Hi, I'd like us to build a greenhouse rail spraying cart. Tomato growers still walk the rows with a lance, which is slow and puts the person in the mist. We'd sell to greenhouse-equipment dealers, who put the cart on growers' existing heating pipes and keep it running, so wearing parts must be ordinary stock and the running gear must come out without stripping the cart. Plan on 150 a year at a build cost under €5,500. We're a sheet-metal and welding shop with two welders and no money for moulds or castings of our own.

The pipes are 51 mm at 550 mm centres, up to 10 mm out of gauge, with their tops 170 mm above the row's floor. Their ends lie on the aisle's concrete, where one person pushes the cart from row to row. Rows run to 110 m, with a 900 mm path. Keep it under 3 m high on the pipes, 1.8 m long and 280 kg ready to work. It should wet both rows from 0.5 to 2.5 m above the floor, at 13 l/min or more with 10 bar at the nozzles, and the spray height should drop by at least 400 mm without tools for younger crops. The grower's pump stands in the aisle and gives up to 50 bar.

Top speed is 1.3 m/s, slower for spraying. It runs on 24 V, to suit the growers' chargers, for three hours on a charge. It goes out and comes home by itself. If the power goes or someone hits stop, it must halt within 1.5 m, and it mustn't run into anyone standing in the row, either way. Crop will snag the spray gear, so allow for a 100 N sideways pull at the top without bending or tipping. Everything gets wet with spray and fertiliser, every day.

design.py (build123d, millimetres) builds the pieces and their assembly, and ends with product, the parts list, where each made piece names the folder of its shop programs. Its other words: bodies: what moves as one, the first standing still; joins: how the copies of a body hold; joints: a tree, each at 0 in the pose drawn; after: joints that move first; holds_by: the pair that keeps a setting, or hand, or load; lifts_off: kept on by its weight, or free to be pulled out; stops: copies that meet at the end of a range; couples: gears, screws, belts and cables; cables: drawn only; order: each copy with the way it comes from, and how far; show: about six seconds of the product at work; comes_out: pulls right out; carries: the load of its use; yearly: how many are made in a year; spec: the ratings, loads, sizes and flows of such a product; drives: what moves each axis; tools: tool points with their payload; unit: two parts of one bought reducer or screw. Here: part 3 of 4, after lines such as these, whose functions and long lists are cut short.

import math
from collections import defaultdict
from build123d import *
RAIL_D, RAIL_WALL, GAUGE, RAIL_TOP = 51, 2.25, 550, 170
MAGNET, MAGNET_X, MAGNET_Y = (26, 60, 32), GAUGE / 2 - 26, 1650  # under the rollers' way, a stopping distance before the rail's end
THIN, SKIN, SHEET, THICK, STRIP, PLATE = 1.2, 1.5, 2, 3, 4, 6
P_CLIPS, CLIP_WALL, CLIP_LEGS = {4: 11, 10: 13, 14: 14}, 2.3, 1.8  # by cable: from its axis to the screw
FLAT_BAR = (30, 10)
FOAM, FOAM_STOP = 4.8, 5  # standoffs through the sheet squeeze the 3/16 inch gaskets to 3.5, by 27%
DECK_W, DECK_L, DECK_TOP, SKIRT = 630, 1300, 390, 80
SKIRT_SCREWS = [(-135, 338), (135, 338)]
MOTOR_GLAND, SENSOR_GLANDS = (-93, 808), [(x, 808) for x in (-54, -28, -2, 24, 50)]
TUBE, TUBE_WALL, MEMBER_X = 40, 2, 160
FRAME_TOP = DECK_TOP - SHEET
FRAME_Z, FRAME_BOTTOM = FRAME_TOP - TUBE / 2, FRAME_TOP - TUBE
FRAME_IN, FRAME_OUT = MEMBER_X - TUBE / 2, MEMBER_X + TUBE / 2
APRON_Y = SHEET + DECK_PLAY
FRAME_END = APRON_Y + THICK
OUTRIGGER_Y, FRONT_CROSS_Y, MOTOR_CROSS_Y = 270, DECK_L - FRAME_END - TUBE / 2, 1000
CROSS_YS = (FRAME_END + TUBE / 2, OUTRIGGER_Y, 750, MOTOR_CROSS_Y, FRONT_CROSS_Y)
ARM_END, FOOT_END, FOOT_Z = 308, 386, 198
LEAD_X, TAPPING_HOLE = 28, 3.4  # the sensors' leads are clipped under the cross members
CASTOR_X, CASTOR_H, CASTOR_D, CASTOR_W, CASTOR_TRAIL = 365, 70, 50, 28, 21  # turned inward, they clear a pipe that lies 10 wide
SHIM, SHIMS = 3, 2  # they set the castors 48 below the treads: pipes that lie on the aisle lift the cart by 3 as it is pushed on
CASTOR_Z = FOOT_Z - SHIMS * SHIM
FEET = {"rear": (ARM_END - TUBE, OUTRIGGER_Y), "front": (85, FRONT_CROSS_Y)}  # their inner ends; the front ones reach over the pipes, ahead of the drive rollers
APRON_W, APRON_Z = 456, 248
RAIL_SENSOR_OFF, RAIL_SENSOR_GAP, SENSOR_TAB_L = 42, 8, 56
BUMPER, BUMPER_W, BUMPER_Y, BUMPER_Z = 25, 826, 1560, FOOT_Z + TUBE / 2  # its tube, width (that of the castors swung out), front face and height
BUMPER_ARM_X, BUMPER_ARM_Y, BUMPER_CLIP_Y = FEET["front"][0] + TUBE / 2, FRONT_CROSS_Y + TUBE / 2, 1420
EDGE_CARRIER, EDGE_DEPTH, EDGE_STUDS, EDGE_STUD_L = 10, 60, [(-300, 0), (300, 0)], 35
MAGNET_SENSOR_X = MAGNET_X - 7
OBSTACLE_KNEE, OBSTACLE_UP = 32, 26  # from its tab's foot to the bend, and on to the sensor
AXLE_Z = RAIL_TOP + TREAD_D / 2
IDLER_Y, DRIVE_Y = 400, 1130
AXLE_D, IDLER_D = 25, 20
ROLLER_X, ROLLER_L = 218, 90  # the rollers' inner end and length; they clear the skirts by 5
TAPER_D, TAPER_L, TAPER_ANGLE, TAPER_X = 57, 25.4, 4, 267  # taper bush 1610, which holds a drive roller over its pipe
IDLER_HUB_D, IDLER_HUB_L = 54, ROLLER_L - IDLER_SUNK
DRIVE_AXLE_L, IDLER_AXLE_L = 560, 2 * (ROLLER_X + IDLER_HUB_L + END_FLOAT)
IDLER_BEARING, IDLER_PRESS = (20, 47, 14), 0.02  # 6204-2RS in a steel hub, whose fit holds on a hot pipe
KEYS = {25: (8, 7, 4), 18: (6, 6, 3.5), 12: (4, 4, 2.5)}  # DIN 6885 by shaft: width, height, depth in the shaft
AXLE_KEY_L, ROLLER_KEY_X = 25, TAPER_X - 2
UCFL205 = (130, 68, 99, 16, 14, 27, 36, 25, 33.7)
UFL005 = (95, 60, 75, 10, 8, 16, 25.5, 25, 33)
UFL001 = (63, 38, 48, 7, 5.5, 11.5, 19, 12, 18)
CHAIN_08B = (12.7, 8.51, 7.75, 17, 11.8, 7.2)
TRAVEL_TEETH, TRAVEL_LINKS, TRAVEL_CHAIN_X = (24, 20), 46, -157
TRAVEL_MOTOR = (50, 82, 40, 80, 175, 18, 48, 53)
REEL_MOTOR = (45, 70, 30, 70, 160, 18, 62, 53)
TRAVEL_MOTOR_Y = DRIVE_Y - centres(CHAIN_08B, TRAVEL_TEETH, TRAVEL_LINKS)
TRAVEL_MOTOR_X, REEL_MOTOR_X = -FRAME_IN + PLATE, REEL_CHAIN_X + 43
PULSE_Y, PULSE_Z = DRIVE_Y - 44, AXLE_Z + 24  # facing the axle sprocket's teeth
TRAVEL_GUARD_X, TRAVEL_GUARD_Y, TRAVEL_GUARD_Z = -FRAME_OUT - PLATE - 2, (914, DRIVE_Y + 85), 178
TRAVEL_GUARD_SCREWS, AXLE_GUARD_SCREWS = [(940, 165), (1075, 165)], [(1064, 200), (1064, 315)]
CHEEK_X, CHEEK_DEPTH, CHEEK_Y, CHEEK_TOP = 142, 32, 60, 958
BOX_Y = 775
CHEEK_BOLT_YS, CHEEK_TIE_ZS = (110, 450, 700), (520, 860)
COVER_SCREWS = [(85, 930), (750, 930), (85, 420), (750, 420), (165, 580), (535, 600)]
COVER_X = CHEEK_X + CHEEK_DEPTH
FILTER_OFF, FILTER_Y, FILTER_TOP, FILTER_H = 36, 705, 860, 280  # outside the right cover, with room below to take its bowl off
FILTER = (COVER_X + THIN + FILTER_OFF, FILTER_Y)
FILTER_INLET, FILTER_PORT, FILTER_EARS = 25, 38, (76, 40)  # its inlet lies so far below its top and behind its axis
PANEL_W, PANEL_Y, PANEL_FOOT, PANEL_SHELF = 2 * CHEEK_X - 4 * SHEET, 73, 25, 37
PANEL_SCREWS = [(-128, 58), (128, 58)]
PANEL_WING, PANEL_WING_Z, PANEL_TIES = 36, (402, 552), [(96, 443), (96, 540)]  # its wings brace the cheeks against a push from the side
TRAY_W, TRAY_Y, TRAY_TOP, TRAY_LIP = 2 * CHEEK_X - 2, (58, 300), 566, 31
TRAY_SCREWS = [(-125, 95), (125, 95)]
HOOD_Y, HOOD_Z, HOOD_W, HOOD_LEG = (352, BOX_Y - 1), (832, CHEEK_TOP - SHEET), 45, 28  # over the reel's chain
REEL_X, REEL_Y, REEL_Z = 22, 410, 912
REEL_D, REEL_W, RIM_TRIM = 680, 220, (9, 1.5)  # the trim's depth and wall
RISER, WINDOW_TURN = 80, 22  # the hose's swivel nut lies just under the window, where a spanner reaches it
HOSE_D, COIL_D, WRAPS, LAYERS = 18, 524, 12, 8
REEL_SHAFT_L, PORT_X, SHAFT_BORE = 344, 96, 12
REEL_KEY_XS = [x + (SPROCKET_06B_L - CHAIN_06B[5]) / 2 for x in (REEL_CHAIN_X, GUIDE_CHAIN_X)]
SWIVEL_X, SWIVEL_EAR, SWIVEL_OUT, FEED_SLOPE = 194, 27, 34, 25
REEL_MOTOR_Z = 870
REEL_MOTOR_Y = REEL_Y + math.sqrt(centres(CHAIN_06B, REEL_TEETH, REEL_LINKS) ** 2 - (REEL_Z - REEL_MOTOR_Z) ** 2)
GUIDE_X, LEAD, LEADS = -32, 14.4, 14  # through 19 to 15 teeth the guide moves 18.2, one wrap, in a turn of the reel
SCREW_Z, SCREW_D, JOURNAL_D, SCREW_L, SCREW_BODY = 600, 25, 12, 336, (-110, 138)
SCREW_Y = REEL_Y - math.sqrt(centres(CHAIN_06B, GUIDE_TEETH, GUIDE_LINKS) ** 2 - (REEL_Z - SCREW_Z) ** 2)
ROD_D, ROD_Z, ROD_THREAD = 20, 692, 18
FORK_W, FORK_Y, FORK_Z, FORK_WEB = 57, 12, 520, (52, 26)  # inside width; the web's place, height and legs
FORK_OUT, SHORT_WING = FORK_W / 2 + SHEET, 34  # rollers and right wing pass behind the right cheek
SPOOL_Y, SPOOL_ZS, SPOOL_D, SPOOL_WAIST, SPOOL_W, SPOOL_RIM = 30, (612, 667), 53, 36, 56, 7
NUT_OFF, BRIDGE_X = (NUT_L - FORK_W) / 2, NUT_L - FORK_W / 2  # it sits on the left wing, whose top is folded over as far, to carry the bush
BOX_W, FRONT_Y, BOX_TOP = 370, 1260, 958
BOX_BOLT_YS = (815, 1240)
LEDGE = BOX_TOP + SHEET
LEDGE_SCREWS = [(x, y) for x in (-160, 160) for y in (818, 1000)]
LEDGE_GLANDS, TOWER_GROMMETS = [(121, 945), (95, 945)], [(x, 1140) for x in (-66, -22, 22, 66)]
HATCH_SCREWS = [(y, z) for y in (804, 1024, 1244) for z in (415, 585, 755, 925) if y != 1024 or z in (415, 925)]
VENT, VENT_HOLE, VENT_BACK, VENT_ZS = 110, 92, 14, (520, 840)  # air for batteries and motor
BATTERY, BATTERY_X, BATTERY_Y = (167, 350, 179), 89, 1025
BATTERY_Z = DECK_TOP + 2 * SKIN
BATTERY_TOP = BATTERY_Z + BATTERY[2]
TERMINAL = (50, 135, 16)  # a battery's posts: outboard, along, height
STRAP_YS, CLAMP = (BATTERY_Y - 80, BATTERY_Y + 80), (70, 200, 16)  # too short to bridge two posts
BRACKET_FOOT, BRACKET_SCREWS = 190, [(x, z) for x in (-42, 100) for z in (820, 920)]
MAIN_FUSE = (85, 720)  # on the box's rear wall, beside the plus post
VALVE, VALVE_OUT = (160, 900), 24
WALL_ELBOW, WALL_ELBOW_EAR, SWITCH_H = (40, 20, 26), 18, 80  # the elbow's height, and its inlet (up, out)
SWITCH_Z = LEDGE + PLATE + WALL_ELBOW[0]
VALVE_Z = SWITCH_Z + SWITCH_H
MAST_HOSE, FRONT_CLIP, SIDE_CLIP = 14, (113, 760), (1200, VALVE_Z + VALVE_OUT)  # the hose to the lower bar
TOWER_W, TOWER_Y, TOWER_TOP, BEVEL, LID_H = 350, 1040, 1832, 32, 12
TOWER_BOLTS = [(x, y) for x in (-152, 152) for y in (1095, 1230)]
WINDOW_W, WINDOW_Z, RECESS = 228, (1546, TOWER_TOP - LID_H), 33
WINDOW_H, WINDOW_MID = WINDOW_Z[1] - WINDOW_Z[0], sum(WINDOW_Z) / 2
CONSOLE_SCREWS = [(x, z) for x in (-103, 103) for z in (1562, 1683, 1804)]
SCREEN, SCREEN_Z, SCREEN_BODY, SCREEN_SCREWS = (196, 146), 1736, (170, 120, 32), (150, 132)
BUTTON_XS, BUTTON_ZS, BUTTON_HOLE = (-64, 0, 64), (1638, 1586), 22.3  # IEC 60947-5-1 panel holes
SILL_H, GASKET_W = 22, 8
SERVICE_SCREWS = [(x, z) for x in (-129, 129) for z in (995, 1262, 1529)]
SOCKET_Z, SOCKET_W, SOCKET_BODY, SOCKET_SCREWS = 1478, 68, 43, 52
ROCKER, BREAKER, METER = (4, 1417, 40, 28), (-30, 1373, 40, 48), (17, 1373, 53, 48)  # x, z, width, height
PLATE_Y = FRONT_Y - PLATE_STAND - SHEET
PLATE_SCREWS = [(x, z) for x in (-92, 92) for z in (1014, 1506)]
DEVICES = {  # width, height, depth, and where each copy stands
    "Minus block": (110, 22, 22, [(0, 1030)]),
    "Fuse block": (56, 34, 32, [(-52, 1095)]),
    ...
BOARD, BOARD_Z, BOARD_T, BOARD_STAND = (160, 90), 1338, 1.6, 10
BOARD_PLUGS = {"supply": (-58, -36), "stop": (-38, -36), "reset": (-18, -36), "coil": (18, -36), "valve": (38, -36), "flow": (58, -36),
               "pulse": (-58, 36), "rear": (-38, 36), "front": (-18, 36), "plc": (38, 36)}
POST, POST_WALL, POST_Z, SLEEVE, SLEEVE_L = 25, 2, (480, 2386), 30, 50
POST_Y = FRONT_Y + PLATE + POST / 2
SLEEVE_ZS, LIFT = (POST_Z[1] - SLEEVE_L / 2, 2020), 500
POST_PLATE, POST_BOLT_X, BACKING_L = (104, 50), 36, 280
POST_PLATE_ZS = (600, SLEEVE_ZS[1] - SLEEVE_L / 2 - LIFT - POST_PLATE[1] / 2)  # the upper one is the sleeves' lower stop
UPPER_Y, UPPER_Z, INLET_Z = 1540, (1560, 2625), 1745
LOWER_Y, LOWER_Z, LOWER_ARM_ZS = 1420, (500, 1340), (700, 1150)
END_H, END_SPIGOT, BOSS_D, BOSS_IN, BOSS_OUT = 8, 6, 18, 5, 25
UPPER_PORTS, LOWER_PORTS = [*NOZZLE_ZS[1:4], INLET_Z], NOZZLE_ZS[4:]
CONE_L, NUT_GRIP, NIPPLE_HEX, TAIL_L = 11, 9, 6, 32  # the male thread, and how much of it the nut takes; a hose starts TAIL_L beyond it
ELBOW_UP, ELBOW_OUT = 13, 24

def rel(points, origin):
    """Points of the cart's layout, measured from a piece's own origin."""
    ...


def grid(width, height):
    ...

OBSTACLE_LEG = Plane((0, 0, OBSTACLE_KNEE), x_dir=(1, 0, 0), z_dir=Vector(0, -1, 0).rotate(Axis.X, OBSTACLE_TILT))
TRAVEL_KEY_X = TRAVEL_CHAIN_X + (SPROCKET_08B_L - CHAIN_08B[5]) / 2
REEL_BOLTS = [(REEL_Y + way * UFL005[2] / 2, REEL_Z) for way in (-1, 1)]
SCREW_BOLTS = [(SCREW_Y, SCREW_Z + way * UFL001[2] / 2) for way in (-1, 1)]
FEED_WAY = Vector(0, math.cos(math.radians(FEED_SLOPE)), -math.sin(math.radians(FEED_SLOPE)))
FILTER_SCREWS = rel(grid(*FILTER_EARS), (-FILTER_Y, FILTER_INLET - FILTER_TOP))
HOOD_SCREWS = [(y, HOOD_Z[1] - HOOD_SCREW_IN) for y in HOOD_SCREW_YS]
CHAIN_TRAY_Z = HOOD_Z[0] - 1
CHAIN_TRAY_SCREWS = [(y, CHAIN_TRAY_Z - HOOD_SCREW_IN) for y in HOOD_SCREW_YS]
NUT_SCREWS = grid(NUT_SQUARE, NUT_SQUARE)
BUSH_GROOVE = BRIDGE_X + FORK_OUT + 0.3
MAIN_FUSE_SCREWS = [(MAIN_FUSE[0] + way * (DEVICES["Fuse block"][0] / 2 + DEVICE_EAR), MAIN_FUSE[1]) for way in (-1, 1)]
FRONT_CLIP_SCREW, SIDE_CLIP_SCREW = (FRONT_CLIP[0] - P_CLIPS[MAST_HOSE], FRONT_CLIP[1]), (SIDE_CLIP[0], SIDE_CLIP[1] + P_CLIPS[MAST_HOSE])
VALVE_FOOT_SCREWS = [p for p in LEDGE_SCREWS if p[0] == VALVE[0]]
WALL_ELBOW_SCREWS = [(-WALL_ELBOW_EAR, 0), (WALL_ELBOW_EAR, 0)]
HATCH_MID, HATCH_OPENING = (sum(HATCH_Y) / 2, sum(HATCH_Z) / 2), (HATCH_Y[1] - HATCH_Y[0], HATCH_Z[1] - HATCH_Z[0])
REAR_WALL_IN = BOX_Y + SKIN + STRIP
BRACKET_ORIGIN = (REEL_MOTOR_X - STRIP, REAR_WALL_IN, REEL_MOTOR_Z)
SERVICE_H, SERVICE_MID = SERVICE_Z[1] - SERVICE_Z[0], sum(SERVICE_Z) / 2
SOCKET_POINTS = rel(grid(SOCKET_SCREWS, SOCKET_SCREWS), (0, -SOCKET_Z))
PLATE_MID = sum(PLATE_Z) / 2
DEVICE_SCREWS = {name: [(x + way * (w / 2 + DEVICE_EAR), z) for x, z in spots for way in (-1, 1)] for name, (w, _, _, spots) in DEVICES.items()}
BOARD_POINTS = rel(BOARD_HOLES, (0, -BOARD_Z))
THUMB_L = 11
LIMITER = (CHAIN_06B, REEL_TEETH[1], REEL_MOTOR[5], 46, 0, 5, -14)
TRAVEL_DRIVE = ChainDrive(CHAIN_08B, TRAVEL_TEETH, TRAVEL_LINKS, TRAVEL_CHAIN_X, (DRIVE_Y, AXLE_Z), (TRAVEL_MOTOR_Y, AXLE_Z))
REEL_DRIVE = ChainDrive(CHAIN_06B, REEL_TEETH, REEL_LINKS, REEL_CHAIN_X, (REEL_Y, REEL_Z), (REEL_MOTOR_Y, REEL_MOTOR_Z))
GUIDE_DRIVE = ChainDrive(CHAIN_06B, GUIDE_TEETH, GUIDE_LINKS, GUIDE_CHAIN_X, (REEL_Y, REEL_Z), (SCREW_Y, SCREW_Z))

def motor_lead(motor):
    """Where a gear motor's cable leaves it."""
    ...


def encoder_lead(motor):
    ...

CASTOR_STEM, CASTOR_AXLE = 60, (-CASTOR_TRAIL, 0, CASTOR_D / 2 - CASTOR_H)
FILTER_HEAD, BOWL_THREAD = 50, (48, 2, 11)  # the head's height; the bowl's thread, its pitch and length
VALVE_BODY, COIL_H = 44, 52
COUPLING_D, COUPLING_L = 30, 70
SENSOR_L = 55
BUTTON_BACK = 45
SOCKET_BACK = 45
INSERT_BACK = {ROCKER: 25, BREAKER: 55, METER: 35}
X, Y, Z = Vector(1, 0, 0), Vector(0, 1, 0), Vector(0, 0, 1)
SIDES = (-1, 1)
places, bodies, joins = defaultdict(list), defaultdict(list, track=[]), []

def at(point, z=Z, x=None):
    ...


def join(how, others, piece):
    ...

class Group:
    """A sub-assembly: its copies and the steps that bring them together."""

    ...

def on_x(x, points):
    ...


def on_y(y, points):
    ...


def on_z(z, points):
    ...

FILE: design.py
def post_of(side, end):
    return Vector(side * (BATTERY_X + TERMINAL[0]), BATTERY_Y + end * TERMINAL[1], BATTERY_TOP + TERMINAL[2])


def elbow_cone(elbow, up=ELBOW_UP):
    return Plane(elbow.from_local_coords((ELBOW_OUT, 0, up)), x_dir=elbow.y_dir, z_dir=elbow.x_dir)


# The frame is MIG-welded, then powder-coated.
cart, feet = Group("whole cart"), {}
RAIL_SENSORS = {"rear": Vector(-GAUGE / 2 - 3, OUTRIGGER_Y - RAIL_SENSOR_OFF, FOOT_Z), "front": Vector(MAGNET_SENSOR_X, BUMPER_Y - SENSOR_TAB_L, BUMPER_Z - BUMPER / 2)}  # on top of their tabs; the rear one over the pipe that guides the cart
OBSTACLE_FOOT, OBSTACLE_WAY = Vector(0, BUMPER_Y - BUMPER, BUMPER_Z - BUMPER / 2), -OBSTACLE_LEG.z_dir
OBSTACLE_SENSOR = OBSTACLE_FOOT + OBSTACLE_LEG.from_local_coords((0, OBSTACLE_UP))  # on its tab's front
members = [cart.put("Side member", at((-MEMBER_X, FRAME_END, FRAME_Z), Y))]
crosses = cart.put_all("Cross member", [at((-FRAME_IN, y, FRAME_Z), X) for y in CROSS_YS], Z, 60)
members.append(cart.put("Side member", at((MEMBER_X, FRAME_END, FRAME_Z), Y), X))
for side, member in zip(SIDES, members):
    join("weld", crosses, member)
    outrigger = cart.put("Outrigger arm", at((side * FRAME_OUT, OUTRIGGER_Y, FRAME_Z), X * side), X * side)
    front_outrigger = cart.put("Outrigger arm", at((side * FRAME_OUT, MOTOR_CROSS_Y, FRAME_Z), X * side), X * side)  # carries the deck's edge, should anyone step on it
    join("weld", [outrigger, front_outrigger], member)
    for (end, (x, y)), above in zip(FEET.items(), (outrigger, crosses[-1])):
        leg = cart.put("Castor leg", at((side * (x + TUBE / 2), y, FOOT_Z + TUBE)), -Z)
        foot = feet[end, side] = cart.put("Castor foot" if end == "rear" else "Long castor foot", at((side * x, y, FOOT_Z + TUBE / 2), X * side), -Z)
        join("weld", [above, foot], leg)
        join("weld", [cart.put("Crush sleeve", at((side * CASTOR_X, y, FOOT_Z)), -Z, 50)], foot)
    for piece, y in (("Idler hanger", IDLER_Y), ("Drive hanger", DRIVE_Y)):
        join("weld", [cart.put(piece, at((side * FRAME_OUT, y, AXLE_Z), X * side, Y * side), X * side)], member)
join("weld", [cart.put("Motor plate", at((-FRAME_IN, TRAVEL_MOTOR_Y, AXLE_Z), X), -Z, 60)], members[0])
bumper_arms = cart.put_all("Bumper arm", [at((side * BUMPER_ARM_X, BUMPER_ARM_Y, BUMPER_Z), Y) for side in SIDES], Y)
beam = cart.put("Bumper beam", at((-BUMPER_W / 2, BUMPER_Y - BUMPER / 2, BUMPER_Z), X), Y)
for side, bumper_arm in zip(SIDES, bumper_arms):
    join("weld", [feet["front", side], beam], bumper_arm)
for point, tube in zip(RAIL_SENSORS.values(), (feet["rear", -1], beam)):
    join("weld", [cart.put("Sensor tab", at(point - Z * THICK), -Z)], tube)
join("weld", [cart.put("Obstacle tab", at(OBSTACLE_FOOT), -Y)], beam)
for y, way, cross in ((APRON_Y, -Y, crosses[0]), (DECK_L - APRON_Y, Y, crosses[-1])):
    panel = Group(f"apron with nuts {len(places['Apron']) + 1}")
    sheet = panel.put("Apron", at((0, y, APRON_Z), Z, X * -way.Y))
    panel.clinch(6, on_y(y - way.Y * THICK, SKIRT_SCREWS), -way, sheet)
    cart.add(panel, way, 40)
    join("weld", [cross, *members], sheet)

# Travel drive
AXLE_BOLTS = [(DRIVE_Y + way * UCFL205[2] / 2, AXLE_Z) for way in SIDES]
axle = Group("drive axle set", "drive axle")
drive_axle = axle.put("Drive axle", at((0, DRIVE_Y, AXLE_Z), X, Z))
KEY_FLOOR = AXLE_D / 2 - KEYS[AXLE_D][2]
axle.put("Key 25", at((TRAVEL_KEY_X, DRIVE_Y, AXLE_Z + KEY_FLOOR)), Z, 15)
axle.sprocket("Axle sprocket", TRAVEL_DRIVE.first, X, Z, -X, 160)
axle.put("Axle guard", at((TRAVEL_MOTOR_X, DRIVE_Y, AXLE_Z), X), X, 450, "cart")
for side, piece, tyre in ((-1, "Grooved drive roller", "Narrow tyre"), (1, "Flanged drive roller", "Wide tyre")):
    out, seat = X * side, side * (FRAME_OUT + PLATE)
    bearing, place = Group(f"axle bearing with bolts {len(places['Axle bearing housing']) + 1}"), at((seat, DRIVE_Y, AXLE_Z), out)
    bearing.put_unit([("Axle bearing housing", place, None), ("Axle bearing ring", place, "drive axle")])
    bearing.hex_bolts(14, 40, on_x(side * FRAME_OUT, AXLE_BOLTS), -out)
    bearing.fasten("Flange nut M14", on_x(seat + side * UCFL205[4], AXLE_BOLTS), out)
    axle.add(bearing, out, 130)
    axle.put("Key 25", at((side * ROLLER_KEY_X, DRIVE_Y, AXLE_Z + KEY_FLOOR)), Z, 15)
    place = at((side * ROLLER_X, DRIVE_Y, AXLE_Z), out, Z)
    wheel, tread = axle.put_unit([(piece, place, None), (tyre, place, None)], out, 100)
    join("glue", [tread], wheel)  # bonded by the roller's maker
    join("press", [drive_axle, wheel], axle.put("Taper bush", place * Pos(0, 0, TAPER_X - ROLLER_X), out, 60))  # a taper fit, which a jacking screw undoes
cart.add(axle, -Z, 200)
cart.fasten("Screw M6x8", on_x(TRAVEL_MOTOR_X + SKIN, AXLE_GUARD_SCREWS), X)
TRAVEL_MOTOR_PLANE = Plane((TRAVEL_MOTOR_X, TRAVEL_MOTOR_Y, AXLE_Z), x_dir=-Y, z_dir=-X)
cart.put_unit([("Travel motor", TRAVEL_MOTOR_PLANE.location, None), ("Travel motor shaft", at(TRAVEL_MOTOR_PLANE.origin, -X, TRAVEL_DRIVE.key), "travel motor")], X, 70)
cart.hex_bolts(6, 16, on_x(-FRAME_IN, rel(grid(TRAVEL_MOTOR[7], TRAVEL_MOTOR[7]), (-TRAVEL_MOTOR_Y, -AXLE_Z))), -X)  # a spanner reaches them behind the sprocket
cart.sprocket("Motor sprocket", TRAVEL_DRIVE.second, -X, TRAVEL_DRIVE.key, -X, 45, "travel motor")
cart.put("Sensor nut M12", at((-FRAME_IN, PULSE_Y, PULSE_Z), -X), -Z, 100)
PULSE_X = TRAVEL_CHAIN_X + CHAIN_08B[5] / 2 + 2
cart.put("Pulse sensor", at((PULSE_X, PULSE_Y, PULSE_Z), X), X, 30)
cart.put("Sensor nut M12", at((TRAVEL_MOTOR_X, PULSE_Y, PULSE_Z), X), X, 50)
cart.put("Travel chain", TRAVEL_DRIVE.plane.location, in_place="wound")
cart.put("Travel guard", at((TRAVEL_GUARD_X, TRAVEL_GUARD_Y[0], TRAVEL_GUARD_Z), X), -Z, 200)
cart.fasten("Screw M6x8", on_x(-FRAME_IN - SKIN, TRAVEL_GUARD_SCREWS), -X)

# Idlers, castors, bumper and sensors
cart.put("Idler axle", at((0, IDLER_Y, AXLE_Z), X), X, 650)
for side, kind, body in ((-1, "Grooved", "left idler"), (1, "Flanged", "right idler")):
    out = X * side
    along = lambda x: at((side * x, IDLER_Y, AXLE_Z), out)
    cart.put("Axle spacer", along(FRAME_OUT + PLATE), out, 140)
    wheel = Group(body + " set")
    _, hub = wheel.put_unit([(f"{kind} idler {part}", along(ROLLER_X), body) for part in ("roller", "hub")])
    for x, way in ((ROLLER_X, -out), (ROLLER_X + IDLER_HUB_L - IDLER_BEARING[2], out)):
        _, outer = wheel.put_unit([("Idler bearing inner ring", along(x), None), ("Idler bearing outer ring", along(x), body)], way, 40)
        join("press", [outer], hub)
        if way != out:
            wheel.put("Bearing spacer", along(x + IDLER_BEARING[2]), out, 90)
    cart.add(wheel, out, 100)
    cart.put("Thick washer", along(IDLER_AXLE_L / 2), out, 35)
    cart.put("Flange bolt M10x25", along(IDLER_AXLE_L / 2 + 4), out, 50)
CASTORS = {}
for name, end, side, lead in (("rear left", "rear", -1, -X), ("rear right", "rear", 1, Y), ("front left", "front", -1, X), ("front right", "front", 1, -X)):
    x, y = FEET[end]
    plane = CASTORS[name] = Plane((side * CASTOR_X, y, CASTOR_Z), x_dir=lead, z_dir=Z)
    for k in range(1, SHIMS + 1):
        cart.put("Wide washer", plane.location * Pos(0, 0, (SHIMS - k) * SHIM), -Z, 20)
    cart.put_unit([("Castor stem", plane.location, None), ("Castor fork", plane.location, name + " fork"), ("Castor wheel", plane.location * Pos(CASTOR_AXLE), name + " wheel")], -Z, 70)
    cart.fasten("Flange nut M10", [(*tuple(plane.origin)[:2], FOOT_Z + TUBE)], Z, 20)
    for along, way in ((0, -side), (FOOT_END - x, side)):
        join("press", [cart.put("Tube plug", at((side * (x + along), y, FOOT_Z + TUBE / 2), X * way), X * way, 20)], feet[end, side])
for piece, point in zip(("Rail sensor", "Magnet sensor"), RAIL_SENSORS.values()):
    cart.put(piece, at((point.X, point.Y, RAIL_TOP + RAIL_SENSOR_GAP)), Z, 50)
    cart.fasten("Sensor nut M18", [point], Z, 40)
    cart.fasten("Sensor nut M18", [point - Z * THICK], -Z, 40)
OBSTACLE_FACE = OBSTACLE_SENSOR + OBSTACLE_WAY * 20
cart.put("Obstacle sensor", at(OBSTACLE_FACE, -OBSTACLE_WAY), -OBSTACLE_WAY, 50)
cart.fasten("Sensor nut M18", [OBSTACLE_SENSOR], OBSTACLE_WAY, 40)
cart.fasten("Sensor nut M18", [OBSTACLE_SENSOR - OBSTACLE_WAY * THICK], -OBSTACLE_WAY, 40)
place = at((0, BUMPER_Y, BUMPER_Z), Y)
cart.put_unit([("Edge carrier", place, None), ("Edge rubber", place, None)], Y, 50)
cart.fasten("Lock nut M6", [(x, BUMPER_Y - BUMPER, BUMPER_Z) for x, _ in EDGE_STUDS], -Y, 20)
for side in SIDES:
    join("press", [cart.put("Bumper plug", at((side * BUMPER_W / 2, BUMPER_Y - BUMPER / 2, BUMPER_Z), X * side), X * side, 20)], beam)
for y in CROSS_YS[1:4]:
    cart.p_clip(4, (-LEAD_X, y, FRAME_BOTTOM), -Z, X, "Tapping screw")
BUNDLE = 10  # the bumper's three leads
BUNDLE_CLIPS = [Vector(BUMPER_ARM_X - P_CLIPS[BUNDLE], BUMPER_CLIP_Y, BUMPER_Z + BUMPER / 2), Vector(LEAD_X - P_CLIPS[4] + P_CLIPS[BUNDLE], MOTOR_CROSS_Y, FRAME_BOTTOM)]
for point, way, toward in zip(BUNDLE_CLIPS, (Z, -Z), (X, -X)):
    cart.p_clip(BUNDLE, point, way, toward, "Tapping screw")

# Deck
deck_set = Group("deck with nuts")
deck = deck_set.put("Deck", at((0, 0, DECK_TOP)))
deck_set.clinch(6, on_z(FRAME_TOP, PANEL_SCREWS + [(0, y) for y in STRAP_YS]), -Z, deck)
deck_set.glands(16, on_z(FRAME_TOP, [MOTOR_GLAND]), -Z)
deck_set.glands(12, on_z(FRAME_TOP, SENSOR_GLANDS), -Z)
join("snap", deck_set.fasten("Grommet", [(*FILTER, DECK_TOP)], Z, 15), deck)
cart.add(deck_set, Z, 120)
cart.fasten("Screw M6x10", on_y(0, SKIRT_SCREWS), -Y)
cart.fasten("Screw M6x10", on_y(DECK_L, SKIRT_SCREWS), Y)

# Battery box, stitch-welded
box, box_sides = Group("battery box"), []
for side, piece in ((-1, "Left box side"), (1, "Right box side")):
    panel = Group(piece.lower() + " with nuts")
    sheet = panel.put(piece, at((side * BOX_W / 2, BOX_Y, DECK_TOP), X))
    panel.weld_nuts([(side * MEMBER_X, y, DECK_TOP + SKIN) for y in BOX_BOLT_YS], Z, sheet)
    panel.weld_nuts(on_z(BOX_TOP - SKIN, [p for p in TOWER_BOLTS if p[0] * side > 0]), -Z, sheet)
    panel.clinch(6, on_z(BOX_TOP - SKIN, [p for p in LEDGE_SCREWS if p[0] * side > 0]), -Z, sheet)
    if side > 0:
        panel.standoffs("M5x5", on_x(BOX_W / 2 - SKIN, HATCH_SCREWS), X, sheet)
    box.add(panel, X * side, 80)
    box_sides.append(sheet)
    if side < 0:
        panel = Group("box rear with nuts")
        inside = [box.put("Battery tray", at((0, BATTERY_Y, DECK_TOP + SKIN)), X, 80), panel.put("Box rear", at((0, REAR_WALL_IN, DECK_TOP), -Y))]
        join("weld", [box.put("Tray packer", at((0, BATTERY_Y, DECK_TOP)), -Z)], inside[0])
        panel.clinch(4, on_y(BOX_Y + SKIN, MAIN_FUSE_SCREWS), -Y, inside[1])
        box.add(panel, X, 80)
backing = lambda z: at((0, FRONT_Y - SKIN - FLAT_BAR[1] / 2, z), X, Z)
panel = Group("box front with bar")
sheet = panel.put("Box front", at((0, FRONT_Y, DECK_TOP), -Y))
panel.clinch(5, on_y(FRONT_Y - SKIN, [FRONT_CLIP_SCREW]), -Y, sheet)
join("weld", [panel.put("Backing bar", backing(POST_PLATE_ZS[0]), -Y)], sheet)
box.add(panel, Y, 40)
for box_side in box_sides:
    join("weld", [*inside, sheet], box_side)
cart.add(box, Z, 60)
cart.fasten("Screw M8x16", [(side * MEMBER_X, y, FRAME_TOP - TUBE_WALL) for side in SIDES for y in BOX_BOLT_YS], -Z, 65)

# Main fuse and reel motor
MAIN_FUSE_PLANE = Plane((MAIN_FUSE[0], REAR_WALL_IN, MAIN_FUSE[1]), x_dir=-X, z_dir=Y)
cart.put("Main fuse", MAIN_FUSE_PLANE.location, Y)
cart.fasten("Screw M4x10", on_y(REAR_WALL_IN + 3, MAIN_FUSE_SCREWS), Y, 45)
winder = Group("reel motor set")
sheet = winder.put("Motor bracket", at(BRACKET_ORIGIN))
winder.clinch(6, on_y(REAR_WALL_IN + STRIP, BRACKET_SCREWS), Y, sheet)
REEL_MOTOR_PLANE = Plane((REEL_MOTOR_X, REEL_MOTOR_Y, REEL_MOTOR_Z), x_dir=Y, z_dir=-X)
winder.put_unit([("Reel motor", REEL_MOTOR_PLANE.location, None), ("Reel motor shaft", at(REEL_MOTOR_PLANE.origin, -X, REEL_DRIVE.key), "reel motor")], X, 100)
winder.hex_bolts(6, 16, on_x(REEL_MOTOR_X - STRIP, rel(grid(REEL_MOTOR[7], REEL_MOTOR[7]), (-REEL_MOTOR_Y, -REEL_MOTOR_Z))), -X)
place = at(REEL_DRIVE.second, -X, REEL_DRIVE.key)
winder.put_unit([("Limiter hub", place, "reel motor"), ("Limiter sprocket", place, "reel motor")], -X, 60)  # the two slip on each other only if the hose snags; they turn as one body here
winder.set_screw(LIMITER, place, "reel motor")
cart.add(winder, Z, 200)
cart.fasten("Screw M6x16", on_y(BOX_Y + SKIN, BRACKET_SCREWS), -Y)

# Rear panel and drip tray
panel = Group("rear panel with nuts")
sheet = panel.put("Rear panel", at((0, PANEL_Y, DECK_TOP)))
panel.clinch(5, on_z(TRAY_TOP - SKIN - SHEET, TRAY_SCREWS), -Z, sheet)
for side in SIDES:
    panel.clinch(6, on_x(side * (CHEEK_X - SHEET), PANEL_TIES), X * -side, sheet)
cart.add(panel, Z, 40)

cart.fasten("Screw M6x10", on_z(DECK_TOP + SHEET, PANEL_SCREWS), Z)
cart.put("Drip tray", at((0, TRAY_Y[0], TRAY_TOP)), Z, 50)
cart.fasten("Screw M5x8", on_z(TRAY_TOP, TRAY_SCREWS), Z)

# Reel, TIG-welded
reel, flanges = Group("reel set", "reel"), []
on_reel = lambda x: at((x, REEL_Y, REEL_Z), X, Z)
spindle = reel.put("Reel shaft", on_reel(0))
for side in SIDES:
    face = REEL_X + side * REEL_W / 2
    flange = reel.put("Reel flange", on_reel(face - SHEET * (side < 0)), X * side, 120)
    join("weld", [flange, spindle], reel.put("Reel hub", on_reel(face + side * SHEET - STRIP * (side < 0)), X * side, 120))
    if side < 0:
        core = reel.put("Reel core", on_reel(REEL_X) * Rot(0, 0, -WINDOW_TURN), X, 300)
    join("weld", [core], flange)
    flanges.append(flange)
HOSE_PORT = Plane((PORT_X, REEL_Y, REEL_Z - AXLE_D / 2), x_dir=-Y, z_dir=-Z)
reel.put("Hose riser", HOSE_PORT.location, -Z, 130)
for flange, place in zip(flanges, places["Reel flange"]):
    join("glue", [reel.put("Rim trim", place, in_place="wound")], flange)
reel.put("Key 20", at((REEL_KEY_XS[0], REEL_Y, REEL_Z + KEY_FLOOR)), Z, 15)
reel.sprocket("Reel sprocket", REEL_DRIVE.first, X, Z, -X, 90)

# Hose guide
guide = Group("guide set", "guide")
fork = guide.put("Guide fork", at((GUIDE_X, FORK_Y, FORK_Z)))
bush = guide.put("Slide bush", at((GUIDE_X + BRIDGE_X, SCREW_Y, ROD_Z), -X), X, 75)
join("press", [bush], fork)
join("snap", [guide.put("Circlip", at((GUIDE_X + BRIDGE_X - BUSH_GROOVE, SCREW_Y, ROD_Z), -X), -X, 25)], bush)
guide.put("Pawl nut", at((GUIDE_X + NUT_OFF, SCREW_Y, SCREW_Z), X), Y, 60)
guide.fasten("Screw M5x8", on_x(GUIDE_X - FORK_OUT, rel(NUT_SCREWS, (-SCREW_Y, -SCREW_Z))), -X)
for z, body in zip(SPOOL_ZS, ("lower roller", "upper roller")):
    spool, place = Group(body + " set", "guide"), at((GUIDE_X, SPOOL_Y, z), X)
    spool.put("Roller pin", place)
    spool.put("Guide roller", place, X, 65, body)
    guide.add(spool, -Y, 70)
for side in SIDES:
    guide.hex_bolts(6, 12, on_x(GUIDE_X + side * FORK_OUT, [(SPOOL_Y, z) for z in SPOOL_ZS]), X * side)
guide.put("Guide screw", at((0, SCREW_Y, SCREW_Z), X, GUIDE_DRIVE.key), X, 200, "guide screw")
guide.put("Guide rod", at((0, SCREW_Y, ROD_Z), X), X, 200, "cart")

# Cradle: the cheeks slide onto reel and guide from both sides
cradle = Group("cradle")
for side, piece in ((-1, "Left cheek"), (1, "Right cheek")):
    out, web = X * side, side * (CHEEK_X + SHEET)
    panel = Group(piece.lower() + " set")
    sheet = panel.put(piece, at((side * CHEEK_X, CHEEK_Y, DECK_TOP), X))
    panel.weld_nuts([(side * MEMBER_X, y, DECK_TOP + SHEET) for y in CHEEK_BOLT_YS], Z, sheet)
    panel.clinch(6, [(side * MEMBER_X, BOX_Y - SHEET, z) for z in CHEEK_TIE_ZS], -Y, sheet)
    panel.standoffs("M5x32", on_x(side * CHEEK_X, COVER_SCREWS + FILTER_SCREWS * (side > 0)), out, sheet)
    seat, back = (-CHEEK_X, web) if side < 0 else (web, CHEEK_X)  # the left bearings face the reel, to leave the cheek's inside to the guide's chain
    for name, unit, centre, long_way, bolts, body, screw, nut in (("Reel", UFL005, (REEL_Y, REEL_Z), Y, REEL_BOLTS, "reel", "Screw M8x20", "Flange nut M8"),
                                                                  ("Guide", UFL001, (SCREW_Y, SCREW_Z), Z, SCREW_BOLTS, "guide screw", "Screw M6x16", "Lock nut M6")):
        place = at((seat, *centre), X, long_way)
        panel.put_unit([(name + " bearing housing", place, None), (name + " bearing ring", place, body)], X)
        panel.fasten(screw, on_x(back, bolts), -X)
        panel.fasten(nut, on_x(seat + unit[4], bolts), X)
    cradle.add(panel, out, 60)
    if side < 0:
        cradle.add(reel, X, 100)
        cradle.add(guide, X, 100)
for side in SIDES:
    cradle.fasten("Flange bolt M8x16", [(side * (CHEEK_X + SHEET), SCREW_Y, ROD_Z)], X * side, 45)
cradle.put("Key 20", at((REEL_KEY_XS[1], REEL_Y, REEL_Z + KEY_FLOOR)), Z, 15, "reel")
cradle.sprocket("Reel sprocket", GUIDE_DRIVE.first, X, Z, -X, 40, "reel")
cradle.put("Key 16", at(Vector(REEL_KEY_XS[1], SCREW_Y, SCREW_Z) + GUIDE_DRIVE.key * (JOURNAL_D / 2 - KEYS[JOURNAL_D][2]), GUIDE_DRIVE.key, X), GUIDE_DRIVE.key, 10, "guide screw")
cradle.sprocket("Guide sprocket", GUIDE_DRIVE.second, X, GUIDE_DRIVE.key, -X, 40, "guide screw")
cradle.put("Guide chain", GUIDE_DRIVE.plane.location, in_place="wound")
cart.add(cradle, path=[[0, -10, 0], [0, 0, 600]])
cart.fasten("Screw M8x16", [(side * MEMBER_X, y, FRAME_TOP - TUBE_WALL) for side in SIDES for y in CHEEK_BOLT_YS], -Z, 65)
for side in SIDES:
    cart.fasten("Screw M6x10", on_x(side * (CHEEK_X + SHEET), PANEL_TIES), X * side, 45)
    for z in CHEEK_TIE_ZS:
        cart.put("Screw M6x12", at((side * MEMBER_X, BOX_Y + SKIN, z), Y), path=[[0, 380, 0], [BOX_W + 100, 0, 0]])
cart.put("Reel chain", REEL_DRIVE.plane.location, in_place="wound")
for piece, z, screws, path in (("Chain tray", CHAIN_TRAY_Z, CHAIN_TRAY_SCREWS, [[0, 0, -40], [0, -800, 0]]), ("Chain hood", HOOD_Z[1], HOOD_SCREWS, [[0, 0, 320]])):
    panel = Group(piece.lower() + " with nuts")
    sheet = panel.put(piece, at((-CHEEK_X, HOOD_Y[0], z), -Z, Y))
    panel.clinch(5, on_x(SKIN - CHEEK_X, screws), X, sheet)
    cart.add(panel, path=path)
    cart.fasten("Screw M5x8", on_x(-CHEEK_X - SHEET, screws), -X, 45)
cart.put("Left cover", at((-COVER_X - THIN, CHEEK_Y, DECK_TOP), X), -X)
panel = Group("right cover with peg")
sheet = panel.put("Right cover", at((COVER_X, CHEEK_Y, DECK_TOP), X))
panel.standoffs("M5x10", [(COVER_X, REEL_Y - SWIVEL_EAR, REEL_Z)], X, sheet)
cart.add(panel, X, 40)
for side in SIDES:
    cart.fasten("Screw M5x8", on_x(side * (COVER_X + THIN), COVER_SCREWS), X * side)
place = at((REEL_SHAFT_L / 2, REEL_Y, REEL_Z), X)
cart.put_unit([("Swivel body", place, None), ("Swivel spindle", place, "reel")], X)
CONES = {"reel": elbow_cone(HOSE_PORT, RISER), "swivel": Plane(Vector(SWIVEL_X, REEL_Y, REEL_Z) + FEED_WAY * SWIVEL_OUT, x_dir=X.cross(FEED_WAY), z_dir=FEED_WAY)}
cart.hose_tail(CONES["swivel"])
cart.hose_tail(CONES["reel"], body="reel", path=[[0, -12, 0], [0, 0, -60], [0, -900, 0]])
cart.put("Hose coil", on_reel(REEL_X), body="reel", in_place="wound")

# Filter
cart.put("Filter", at((*FILTER, FILTER_TOP)), X)
cart.fasten("Screw M5x12", on_x(COVER_X + THIN + THICK, FILTER_SCREWS), X, 80)
CONES["filter in"] = cart.nipple((FILTER[0], FILTER_Y - FILTER_PORT, FILTER_TOP - FILTER_INLET), -Y)
CONES["filter out"] = cart.nipple((*FILTER, FILTER_TOP), Z)
cart.put("Filter bowl", at((*FILTER, FILTER_TOP - FILTER_HEAD)), path=[[0, 0, -150], [100, 0, 0]])  # it comes off downward, past its screen

# Box top, spray valve and tower
panel = Group("box top with grommets")
sheet = panel.put("Box top", at((0, BOX_Y, BOX_TOP)))
join("snap", panel.fasten("Grommet", on_z(LEDGE, TOWER_GROMMETS), Z, 15), sheet)
panel.glands(12, on_z(LEDGE, LEDGE_GLANDS), Z)
cart.add(panel, Z, 40)
cart.fasten("Screw M6x10", on_z(LEDGE, [p for p in LEDGE_SCREWS if p not in VALVE_FOOT_SCREWS]), Z)
cart.put("Valve foot", at((*VALVE, LEDGE)), Z)
cart.fasten("Screw M6x16", on_z(LEDGE + PLATE, VALVE_FOOT_SCREWS), Z)
cart.put("Wall elbow", at((*VALVE, LEDGE + PLATE)), Z)
cart.fasten("Screw M5x8", on_z(LEDGE + PLATE + THICK, rel(WALL_ELBOW_SCREWS, [-v for v in VALVE])), Z, 50)
CONES["valve in"] = Plane((VALVE[0], VALVE[1] - WALL_ELBOW[2], LEDGE + PLATE + WALL_ELBOW[1]), x_dir=X, z_dir=-Y)
cart.hose_tail(CONES["valve in"])
cart.put("Flow switch", at((*VALVE, SWITCH_Z)), Z)
cart.put_unit([("Valve body", at((*VALVE, VALVE_Z)), None), ("Valve coil", at((*VALVE, VALVE_Z + VALVE_BODY)), None)], Z)
cart.fasten("Flange nut M8", [(*VALVE, VALVE_Z + VALVE_BODY + COIL_H)], Z)
CONES["valve out"] = cart.nipple((VALVE[0], VALVE[1] + VALVE_OUT - 2, VALVE_Z + VALVE_OUT), Y)
tower = Group("tower")
shell = tower.put("Tower shell", at((0, TOWER_Y, LEDGE)))
tower.standoffs("M5x5", on_y(TOWER_Y + SKIN, SERVICE_SCREWS), -Y, shell)
tower.standoffs("M5x20", on_y(FRONT_Y, PLATE_SCREWS), -Y, shell)
tower.clinch(5, on_x(TOWER_W / 2 - SKIN, [SIDE_CLIP_SCREW]), -X, shell)
join("weld", [tower.put("Backing bar", backing(POST_PLATE_ZS[1]), -Y)], shell)
join("weld", tower.put_all("Tower sill", [at((0, TOWER_Y + SKIN, z), -Y) for z in (LEDGE + SILL_H / 2, WINDOW_Z[0] - SILL_H / 2)], -Y), shell)
join("weld", [tower.put("Tower foot", at((0, TOWER_Y, LEDGE)), -Z, 30)], shell)
panel = Group("console tray with nuts")
sheet = panel.put("Console tray", at((0, TOWER_Y + RECESS, WINDOW_MID), -Y))
panel.standoffs("M4x5", on_y(TOWER_Y + RECESS, CONSOLE_SCREWS), -Y, sheet)
tower.add(panel, -Y, 50)
join("weld", [sheet, tower.put("Tower lid", at((0, TOWER_Y, TOWER_TOP)), Z)], shell)  # the corners and bend reliefs of tray and lid are TIG-welded tight, against the spray
join("glue", [tower.put("Console gasket", at((0, TOWER_Y + RECESS - SKIN, WINDOW_MID), -Y), -Y, 50)], sheet)
join("glue", [tower.put(piece, at((0, TOWER_Y, z), -Y), -Y) for piece, z in (("Window trim", WINDOW_MID), ("Service gasket", SERVICE_MID))], shell)
cart.add(tower, Z, 60)
for x, y in TOWER_BOLTS:
    cart.put("Flange bolt M8x16", at((x, y, LEDGE + THICK)), path=[[0, 0, 300], [-x, 0, 0], [0, -300, 0]])

# Electrical plate, console and service panel
electrics = Group("electrics")
sheet = electrics.put("Electrical plate", at((0, PLATE_Y + SHEET, PLATE_MID), -Y))
electrics.standoffs("M3x10", on_y(PLATE_Y + SHEET, BOARD_POINTS), -Y, sheet)
electrics.clinch(4, on_y(PLATE_Y + SHEET, sum(DEVICE_SCREWS.values(), [])), Y, sheet)
BOARD_Y = PLATE_Y + SHEET - BOARD_STAND
electrics.put("Interface board", at((0, BOARD_Y, BOARD_Z), -Y), -Y)
electrics.fasten("Screw M3x6", on_y(BOARD_Y - BOARD_T, BOARD_POINTS), -Y)
for name, (*_, spots) in DEVICES.items():
    electrics.put_all(name, [at(p, -Y) for p in on_y(PLATE_Y, spots)], -Y)
    electrics.fasten("Screw M4x8", on_y(PLATE_Y - 3, DEVICE_SCREWS[name]), -Y, 75)
cart.add(electrics, -Y, 260)
cart.fasten("Screw M5x8", on_y(PLATE_Y, PLATE_SCREWS), -Y, 260)
console, CONSOLE_Y = Group("console"), TOWER_Y + RECESS - FOAM_STOP - SKIN
console.put("Control plate", at((0, CONSOLE_Y + SKIN, WINDOW_MID), -Y))
place = at((0, CONSOLE_Y, SCREEN_Z), -Y)
console.put_unit([("Screen case", place, None), ("Screen glass", place, None)], -Y, 50)
console.fasten("Screw M3x6", on_y(CONSOLE_Y + SKIN, rel(grid(*SCREEN_SCREWS), (0, -SCREEN_Z))), Y)
BUTTONS = [(x, z) for x in BUTTON_XS for z in BUTTON_ZS]
for (x, z), parts in zip(BUTTONS, [("Button body", "Button cap")] * 4 + [("Selector body", "Selector knob"), ("Stop body", "Stop mushroom")]):
    console.put_unit([(piece, at((x, CONSOLE_Y, z), -Y), None) for piece in parts], -Y, 60)
console.fasten("Ring nut M22", on_y(CONSOLE_Y + SKIN, BUTTONS), Y, 60)
cart.add(console, -Y, 100)
cart.fasten("Screw M4x8", on_y(CONSOLE_Y, CONSOLE_SCREWS), -Y, 45)
service, SERVICE_Y = Group("service panel set"), TOWER_Y - FOAM_STOP
sheet = service.put("Service panel", at((0, SERVICE_Y + SKIN, SERVICE_MID), -Y))
service.clinch(4, on_y(SERVICE_Y + SKIN, SOCKET_POINTS), Y, sheet)
place = at((0, SERVICE_Y, SOCKET_Z), -Y)
service.put_unit([("Socket body", place, None), ("Socket lid", place, None)], -Y, 60)
service.fasten("Screw M4x10", on_y(SERVICE_Y - 5, SOCKET_POINTS), -Y, 45)
for insert, parts in ((ROCKER, ("Rocker case", "Rocker")), (BREAKER, ("Breaker case", "Breaker toggle")), (METER, ("Meter case", "Meter display"))):
    case, _ = service.put_unit([(piece, at((insert[0], SERVICE_Y, insert[1]), -Y), None) for piece in parts], -Y, 70)
    join("snap", [case], sheet)
cart.add(service, -Y, 70)
cart.fasten("Screw M5x8", on_y(SERVICE_Y, SERVICE_SCREWS), -Y)


# Mast, TIG-welded
def weld_spray_bar(group, piece, y, span, ports):
    bar = group.put(piece, at((0, y, span[0])))
    for z, way in zip(span, (-Z, Z)):
        join("weld", [group.put("Bar end", at((0, y, z), way), way, 20)], bar)
    join("weld", group.fasten("Port boss", [(0, y - BOSS_OUT, z) for z in ports], -Y), bar)
    return bar


post_set = Group("post set")
bar = weld_spray_bar(post_set, "Lower bar", LOWER_Y, LOWER_Z, LOWER_PORTS)
arms = post_set.put_all("Short arm", [at((0, POST_Y + POST / 2, z), Y, Z) for z in LOWER_ARM_ZS], X)
post = post_set.put("Post", at((0, POST_Y, POST_Z[0])), -Y)
join("weld", arms, bar)
join("weld", arms + post_set.put_all("Post plate", [at((0, FRONT_Y + PLATE, z), -Y) for z in POST_PLATE_ZS], -Y), post)
join("weld", [post_set.put("Post plug", at((0, POST_Y, POST_Z[1] - PLATE - THICK)), Z)], post)  # sunk, so that the bead stays under the cap
post_set.fasten("Nozzle head", [(0, LOWER_Y - BOSS_OUT, z) for z in LOWER_PORTS], -Y, 20)
LOWER_IN = Plane((0, LOWER_Y, LOWER_Z[0] - END_H), x_dir=(0.6, -0.8, 0), z_dir=-Z)
LOWER_OUT = Plane((0, LOWER_Y, LOWER_Z[1] + END_H), x_dir=-X, z_dir=Z)
for plane in (LOWER_IN, LOWER_OUT):
    post_set.put("Hose elbow", plane.location, plane.z_dir, 20)
cart.add(post_set, Y, 60)
cart.fasten("Flange bolt M8x16", [(x, FRONT_Y + PLATE, z) for x in (-POST_BOLT_X, POST_BOLT_X) for z in POST_PLATE_ZS], Y)
cart.p_clip(MAST_HOSE, (TOWER_W / 2, *SIDE_CLIP), X, Z, "Screw M5x8")
cart.p_clip(MAST_HOSE, (FRONT_CLIP[0], FRONT_Y, FRONT_CLIP[1]), Y, -X, "Screw M5x8")
boom = Group("upper bar set", "upper bar")
bar = weld_spray_bar(boom, "Upper bar", UPPER_Y, UPPER_Z, UPPER_PORTS)
for z in SLEEVE_ZS:
    reach = boom.put("Long arm", at((0, POST_Y + SLEEVE / 2, z), Y, Z), X)
    sleeve = boom.put("Sleeve", at((0, POST_Y, z)), -Y)
    join("weld", [bar, sleeve], reach)
    join("weld", boom.fasten("Stainless weld nut M8", [(SLEEVE / 2, POST_Y, z)], X), sleeve)  # the sleeves are alike; the upper one's nut, out of reach, stays free
boom.fasten("Nozzle head", [(0, UPPER_Y - BOSS_OUT, z) for z in UPPER_PORTS[:-1]], -Y, 20)
boom.fasten("Nozzle head", [(0, UPPER_Y, UPPER_Z[1] + END_H)], Z, 20)
boom.fasten("Screw plug", [(0, UPPER_Y, UPPER_Z[0] - END_H)], -Z, 20)
UPPER_IN = Plane((0, UPPER_Y - BOSS_OUT, INLET_Z), x_dir=Z, z_dir=-Y)
boom.put("Hose elbow", UPPER_IN.location, -Y, 20)
cart.add(boom, Z, 420)
cart.put("Post cap", at((0, POST_Y, POST_Z[1])), Z)
cart.fasten("Screw M6x12", [(0, POST_Y, POST_Z[1] + THICK)], Z)
cart.put("Thumb screw", at((POST / 2 + THUMB_L, POST_Y, SLEEVE_ZS[1]), X), X, 25, "clamp")
for name, elbow, body in (("lower in", LOWER_IN, "cart"), ("lower out", LOWER_OUT, "cart"), ("upper in", UPPER_IN, "upper bar")):
    CONES[name] = elbow_cone(elbow)
    cart.hose_tail(CONES[name], way=elbow.x_dir, travel=20, body=body)

# Batteries, through the hatch
for side in SIDES:
    cart.put("Battery", at((side * BATTERY_X, BATTERY_Y, BATTERY_Z), Z, X * side), path=[[0, 0, 42], [480, 0, 0]])
for piece, pole in (("Plus boot", -1), ("Minus boot", 1)):
    for k, side in enumerate(SIDES, 1):
        join("press", cart.fasten(piece, [post_of(side, side * pole) - Z * TERMINAL[2]], Z), f"Battery-{k}")
STRAP_L = 205
cart.fasten("Tie rod", [(0, y, FRAME_TOP - 6 + STRAP_L) for y in STRAP_YS], Z, 210)
cart.put("Battery clamp", at((0, BATTERY_Y, BATTERY_TOP)), path=[[0, 0, 40], [300, 0, 0]])
cart.fasten("Lock nut M6", [(0, y, BATTERY_TOP + SHEET) for y in STRAP_YS], Z)
join("glue", [cart.put("Hatch gasket", at((BOX_W / 2, *HATCH_MID), X), X)], box_sides[1])
panel, HATCH_X = Group("hatch with vents"), BOX_W / 2 - SKIN + FOAM_STOP
sheet = panel.put("Hatch", at((HATCH_X, *HATCH_MID), X))
join("snap", panel.fasten("Louvre vent", [(HATCH_X + SKIN, HATCH_MID[0], z) for z in VENT_ZS], X), sheet)
cart.add(panel, X, 40)
cart.fasten("Screw M5x8", on_x(HATCH_X + SKIN, HATCH_SCREWS), X)

works = Group("works", "track")
rail = works.put("Pipe rail", Location())
join("magnet", [works.put("Rail magnet", at((MAGNET_X, MAGNET_Y, RAIL_TOP - RAIL_D / 2)), -X)], rail)
works.add(cart, Z, 200)
COUPLING = Vector(135, -1130, COUPLING_D / 2)
works.put("Hose coupling", at(COUPLING, -Y), Z)


# ---------------------------------------------------------------- hoses and wiring

def route(d, finish, corners, body="cart", ends=None):
    """A cable along straight runs, rounded at the corners; ends names the bodies of its first and last point, if they differ."""
    corners = [Vector(p) for p in corners]
    runs = [b - a for a, b in zip(corners, corners[1:])]
    through = [(corners[0], runs[0])]
    for k, (corner, before, after) in enumerate(zip(corners[1:], runs, runs[1:])):
        room = min(before.length * (0.95 if k == 0 else 0.49), after.length * (0.95 if k == len(runs) - 2 else 0.49))
        cut = min(4 * d * math.tan(math.radians(before.get_angle(after)) / 2), room)
        through += [(corner - before.normalized() * cut, before), (corner + after.normalized() * cut, after)]
    through.append((corners[-1], runs[-1]))
    owners = [body] * len(through) if ends is None else [ends[k >= len(through) // 2] for k in range(len(through))]
    return {"d": d, "finish": finish, "through": [[owner, list(p), list(way.normalized())] for owner, (p, way) in zip(owners, through)]}


def tail(name, more=0):
    """Where a hose leaves its ferrule, or a point so much further on."""
    return CONES[name].from_local_coords((0, 0, TAIL_L + more))


HOSE, RED, BLACK, GREY = "#26262b rubber", "red plastic", "black plastic", "grey plastic"
GUIDE_Z, LOOP_TOP = sum(SPOOL_ZS) / 2, 1862
SIDE_RUN, FRONT_RUN = [wall + CLIP_WALL + MAST_HOSE / 2 for wall in (TOWER_W / 2, FRONT_Y)]
hoses = [  # rubber 10 x 18 as far as the valve, braided convoluted PTFE 10 x 14 (60 bar, least bend radius 30) on the mast
    {"d": HOSE_D, "finish": HOSE, "through": [["guide", [GUIDE_X, REEL_Y - 20, REEL_Z - COIL_D / 2 - 4], [0, -1, 0]], ["guide", [GUIDE_X, SPOOL_Y, GUIDE_Z], [0, -1, 0]],
                                              ["guide", [GUIDE_X + 12, -75, GUIDE_Z - 45], [0.14, -0.8, -0.58]], ["track", [88, -690, 180], [0.14, -0.85, -0.5]], ["track", list(COUPLING), [0, -1, 0]]]},
    route(HOSE_D, HOSE, [tail("reel"), tail("reel", 20)], "reel"),  # through the core's window into the first layer
    route(HOSE_D, HOSE, [tail("swivel"), tail("swivel", 30), tail("filter in", 40), tail("filter in")]),
    route(HOSE_D, HOSE, [tail("filter out"), (*FILTER, tail("valve in").Z), tail("valve in", 20), tail("valve in")]),
    route(MAST_HOSE, HOSE, [tail("valve out"), tail("valve out", 20), (SIDE_RUN, 1060, SIDE_CLIP[1]), (SIDE_RUN, 1345, SIDE_CLIP[1]),
                            (FRONT_CLIP[0], FRONT_RUN, 900), (FRONT_CLIP[0], FRONT_RUN, tail("lower in").Z), tail("lower in")]),
    route(MAST_HOSE, HOSE, [tail("lower out"), tail("lower out", 55), (-52, 1375, LOOP_TOP), (0, tail("upper in").Y, LOOP_TOP), tail("upper in")], ends=("cart", "upper bar")),
    route(MAST_HOSE, HOSE, [(*FILTER, FILTER_TOP - FILTER_H), (*FILTER, AXLE_Z)]),  # the flushing valve drains through the deck, beside the frame
]

LANE = TOWER_GROMMETS[0][1]  # leads rise through the tower on this plane


def terminal(name, k, copy_no=0):
    """The k-th screw terminal from the middle of a device on the electrical plate."""
    _, height, depth, spots = DEVICES[name]
    return Vector(spots[copy_no][0] + 12 * k, PLATE_Y - depth + 1.5, spots[copy_no][1] + 8 - height / 2)


def plug(name, off=0):
    return Vector(BOARD_PLUGS[name][0] + off, BOARD_Y - BOARD_T - 9, BOARD_Z + BOARD_PLUGS[name][1])


def behind(insert, off=0):
    return Vector(insert[0] + off, SERVICE_Y + INSERT_BACK[insert], insert[1])


def link(d, finish, a, b, lane=LANE):
    """A lead between two terminals in the tower."""
    return route(d, finish, [a, (a.X, lane, a.Z), (b.X, lane, b.Z), b])


def riser(grommet, off, below, end):
    """From this height in the box up through one of the tower's grommets to a terminal."""
    x, y = TOWER_GROMMETS[grommet][0] + off[0], LANE + off[1]
    return [(x, y, below), (x, y, LEDGE + 14), *([(end.X, y, end.Z - 60)] if end.Z > LEDGE + 150 else []), (end.X, y, end.Z), end]


def sensor_lead(under, gland, end, d=4):
    """From under the deck through a gland and the box to its plug or terminal; the five lie in a ring in their grommet."""
    (x, y), off = SENSOR_GLANDS[gland], (Y * 5).rotate(Axis.Z, 72 * gland)
    level = 670 + 6 * gland
    return route(d, GREY, [*under, (x, y, UNDER), (x, y, level), *riser(2, (off.X, off.Y), level, end)])


def bumper_lead(start, gland, end):
    """From the bumper along its right arm and under the apron, in a bundle of three."""
    (x, y, low), (lane, _, high) = [point + Z * way * (BUNDLE / 2 + CLIP_WALL) for point, way in zip(BUNDLE_CLIPS, (1, -1))]
    off = (Z * 2.7).rotate(Axis.Y, 120 * (gland - 3))
    bundle = [Vector(p) + off + Y * off.Z for p in ((x, y + 30, low), (x, y - 40, low), (x - 32, 1330, low), (x - 32, 1240, low), (lane, 1200, high), (lane, 940, high))]
    return sensor_lead([*start, *bundle, (SENSOR_GLANDS[gland][0], 880, UNDER)], gland, end, 4.5)


def ledge_lead(d, finish, start, gland, below, off, name):
    """From the valve's stack through a gland and the box to the board."""
    x, y = LEDGE_GLANDS[gland]
    return route(d, finish, [start, (x, *start[1:]), (x, y, LEDGE + 60), (x, y, below), *riser(3, off, below, plug(name))])


def main_fuse(k):
    _, height, depth, _ = DEVICES["Fuse block"]
    return MAIN_FUSE_PLANE.from_local_coords((12 * k, 8 - height / 2, depth - 1.5))


UNDER = FRAME_BOTTOM - CLIP_WALL - 2
REAR_LEAD, FRONT_LEAD = [Vector(p.X, p.Y, RAIL_TOP + RAIL_SENSOR_GAP + SENSOR_L) for p in RAIL_SENSORS.values()]
EDGE_LEAD, OBSTACLE_LEAD = Vector(BUMPER_ARM_X, BUMPER_Y + EDGE_CARRIER / 2, BUMPER_Z + BUMPER / 2), OBSTACLE_FACE - OBSTACLE_WAY * SENSOR_L
ENCODER_LEAD = REEL_MOTOR_PLANE.from_local_coords(encoder_lead(REEL_MOTOR))
SOCKET = Vector(0, SERVICE_Y + SOCKET_BACK, SOCKET_Z)
TRAVEL_LEAD, REEL_LEAD = TRAVEL_MOTOR_PLANE.from_local_coords(motor_lead(TRAVEL_MOTOR)), REEL_MOTOR_PLANE.from_local_coords(motor_lead(REEL_MOTOR))
button = lambda k: Vector(BUTTONS[k][0], CONSOLE_Y + BUTTON_BACK, BUTTONS[k][1])

# Supply
#   24 V, 65 Ah: two 12 V batteries in series, their posts under boots; a 50 A fuse beside the plus post, then the 50 A breaker; 10 mm2 leads. A charge lasts about four hours.
#   24 V charging, 15 A: the socket joins ahead of the breaker, through the fuse block's 25 A fuse; 4 mm2.
#   24 V drives, 46 A at most: the contactor feeds both drivers. Its coil runs through the stop button, the bumper's safety edge and the board's stop relay, which a green button resets.
#     The coil's lead also feeds both drivers' enable inputs, since a coasting motor keeps their supply up after the contactor has opened.
#   24 V control, 5 A: from the breaker through the fuse block's second fuse, the rocker and the board's 3.15 A fuse to PLC, screen, sensors, relays and valve.
# Loads and inputs
#   travel motor, 18 A, limited to 30 A: driver 1, 2 x 4 mm2.  Reel motor, 10.5 A, limited to 15 A: driver 2, 2 x 2.5 mm2.
#   spring brakes, 0.5 A each: their drivers' brake outputs, two more cores in each motor's cable. Both close when the enable drops, and stop the cart from 1.3 m/s in 0.9 m.
#   The PLC sets the cart's speed, with ramps of 0.4 m/s2, and the reel motor's current, so that it pulls the hose with 30 N going out and coming home.
#   reel encoder: PLC, which takes the coil's radius from it and the wheel counter, and halts the cart when the two disagree (slack or a snag).
#   obstacle sensor: PLC, which slows to 0.2 m/s within 3 m of anything in its cone, which is narrower than the cart; from that speed the brakes stop the cart within the safety edge's 40 mm of give.
#   spray valve, 0.8 A: the board's valve relay, behind the stop relay.  Wheel counter, rail sensor (aisle), magnet sensor (row's end), flow switch: board, on to the PLC.
#   green buttons (out, home, spray) and selector: PLC inputs.  Screen: RS-485 and 24 V from the PLC.  Meter: behind the control fuse.
# A lead of several cores is drawn as one cable
wiring = [
    route(7, BLACK, [post_of(-1, 1), post_of(-1, 1) + Z * 45, post_of(1, 1) + Z * 45, post_of(1, 1)]),
    route(7, RED, [post_of(1, -1), post_of(1, -1) + Z * 40, (main_fuse(-2).X, post_of(1, -1).Y, main_fuse(-2).Z), main_fuse(-2)]),
    route(7, RED, [main_fuse(1), main_fuse(1) + Y * 180, *riser(0, (4, 0), main_fuse(1).Z, behind(BREAKER, -9))]),
    route(7, BLACK, [post_of(-1, -1), post_of(-1, -1) + Z * 60, *riser(0, (-4, 0), 650, terminal("Minus block", -3))]),
    link(7, RED, behind(BREAKER, 9), terminal("Contactor", -2), LANE - 4),
    link(5, RED, terminal("Contactor", -1), terminal("Motor driver", -2, 0), LANE + 14),
    link(5, RED, terminal("Contactor", 1), terminal("Motor driver", -2, 1), LANE + 14),
    link(5, BLACK, terminal("Minus block", -2), terminal("Motor driver", -1, 0), LANE + 26),
    link(5, BLACK, terminal("Minus block", 3), terminal("Motor driver", -1, 1), LANE + 8),
    route(9, BLACK, [TRAVEL_LEAD, (TRAVEL_LEAD.X, TRAVEL_LEAD.Y, 720), *riser(1, (-4.3, 0), 720, terminal("Motor driver", 1, 0))]),
    route(8, BLACK, [REEL_LEAD, REEL_LEAD - Z * 50, *riser(1, (4.7, 0), REEL_LEAD.Z - 50, terminal("Motor driver", 1, 1))]),
    route(5, GREY, [ENCODER_LEAD, ENCODER_LEAD - Z * 50, *riser(3, (0, -5), ENCODER_LEAD.Z - 50, terminal("PLC", 0))]),
    link(5, RED, SOCKET - X * 9, terminal("Fuse block", -2), LANE - 26),
    link(5, RED, terminal("Fuse block", -1), behind(BREAKER, -9) - Z * 12, LANE - 12),
    link(5, BLACK, SOCKET + X * 9, terminal("Minus block", 0), LANE - 20),
    link(4, RED, behind(BREAKER, 9) - Z * 12, terminal("Fuse block", 1), LANE - 18),
    link(3, RED, terminal("Fuse block", 2), behind(ROCKER, -7), LANE - 30),
    link(3, RED, behind(ROCKER, 7), plug("supply", -2.5), LANE + 30),
    link(3, BLACK, terminal("Minus block", -1), plug("supply", 2.5), LANE + 40),
    link(2, RED, behind(ROCKER, -7) - Z * 6, behind(METER, -10), LANE - 40),
    link(2, BLACK, behind(METER, 10), terminal("Minus block", 1), LANE - 34),
    link(4, GREY, plug("coil"), terminal("Contactor", 2), LANE + 20),
    *[link(2, RED, terminal("Contactor", 2), terminal("Motor driver", 0, n), LANE + 24) for n in (0, 1)],
    link(4, GREY, button(5), plug("stop", -5), LANE + 4),
    link(4, GREY, button(3), plug("reset"), LANE + 10),
    link(7, GREY, plug("plc"), terminal("PLC", 4), LANE + 8),
    *[link(4, GREY, terminal("PLC", k), terminal("Motor driver", 2, n), LANE + 20) for n, k in enumerate((-4, 3))],
    *[link(3, GREY, button(n), terminal("PLC", k), LANE + 16) for n, k in ((0, -3), (1, -2), (2, -1), (4, 1))],
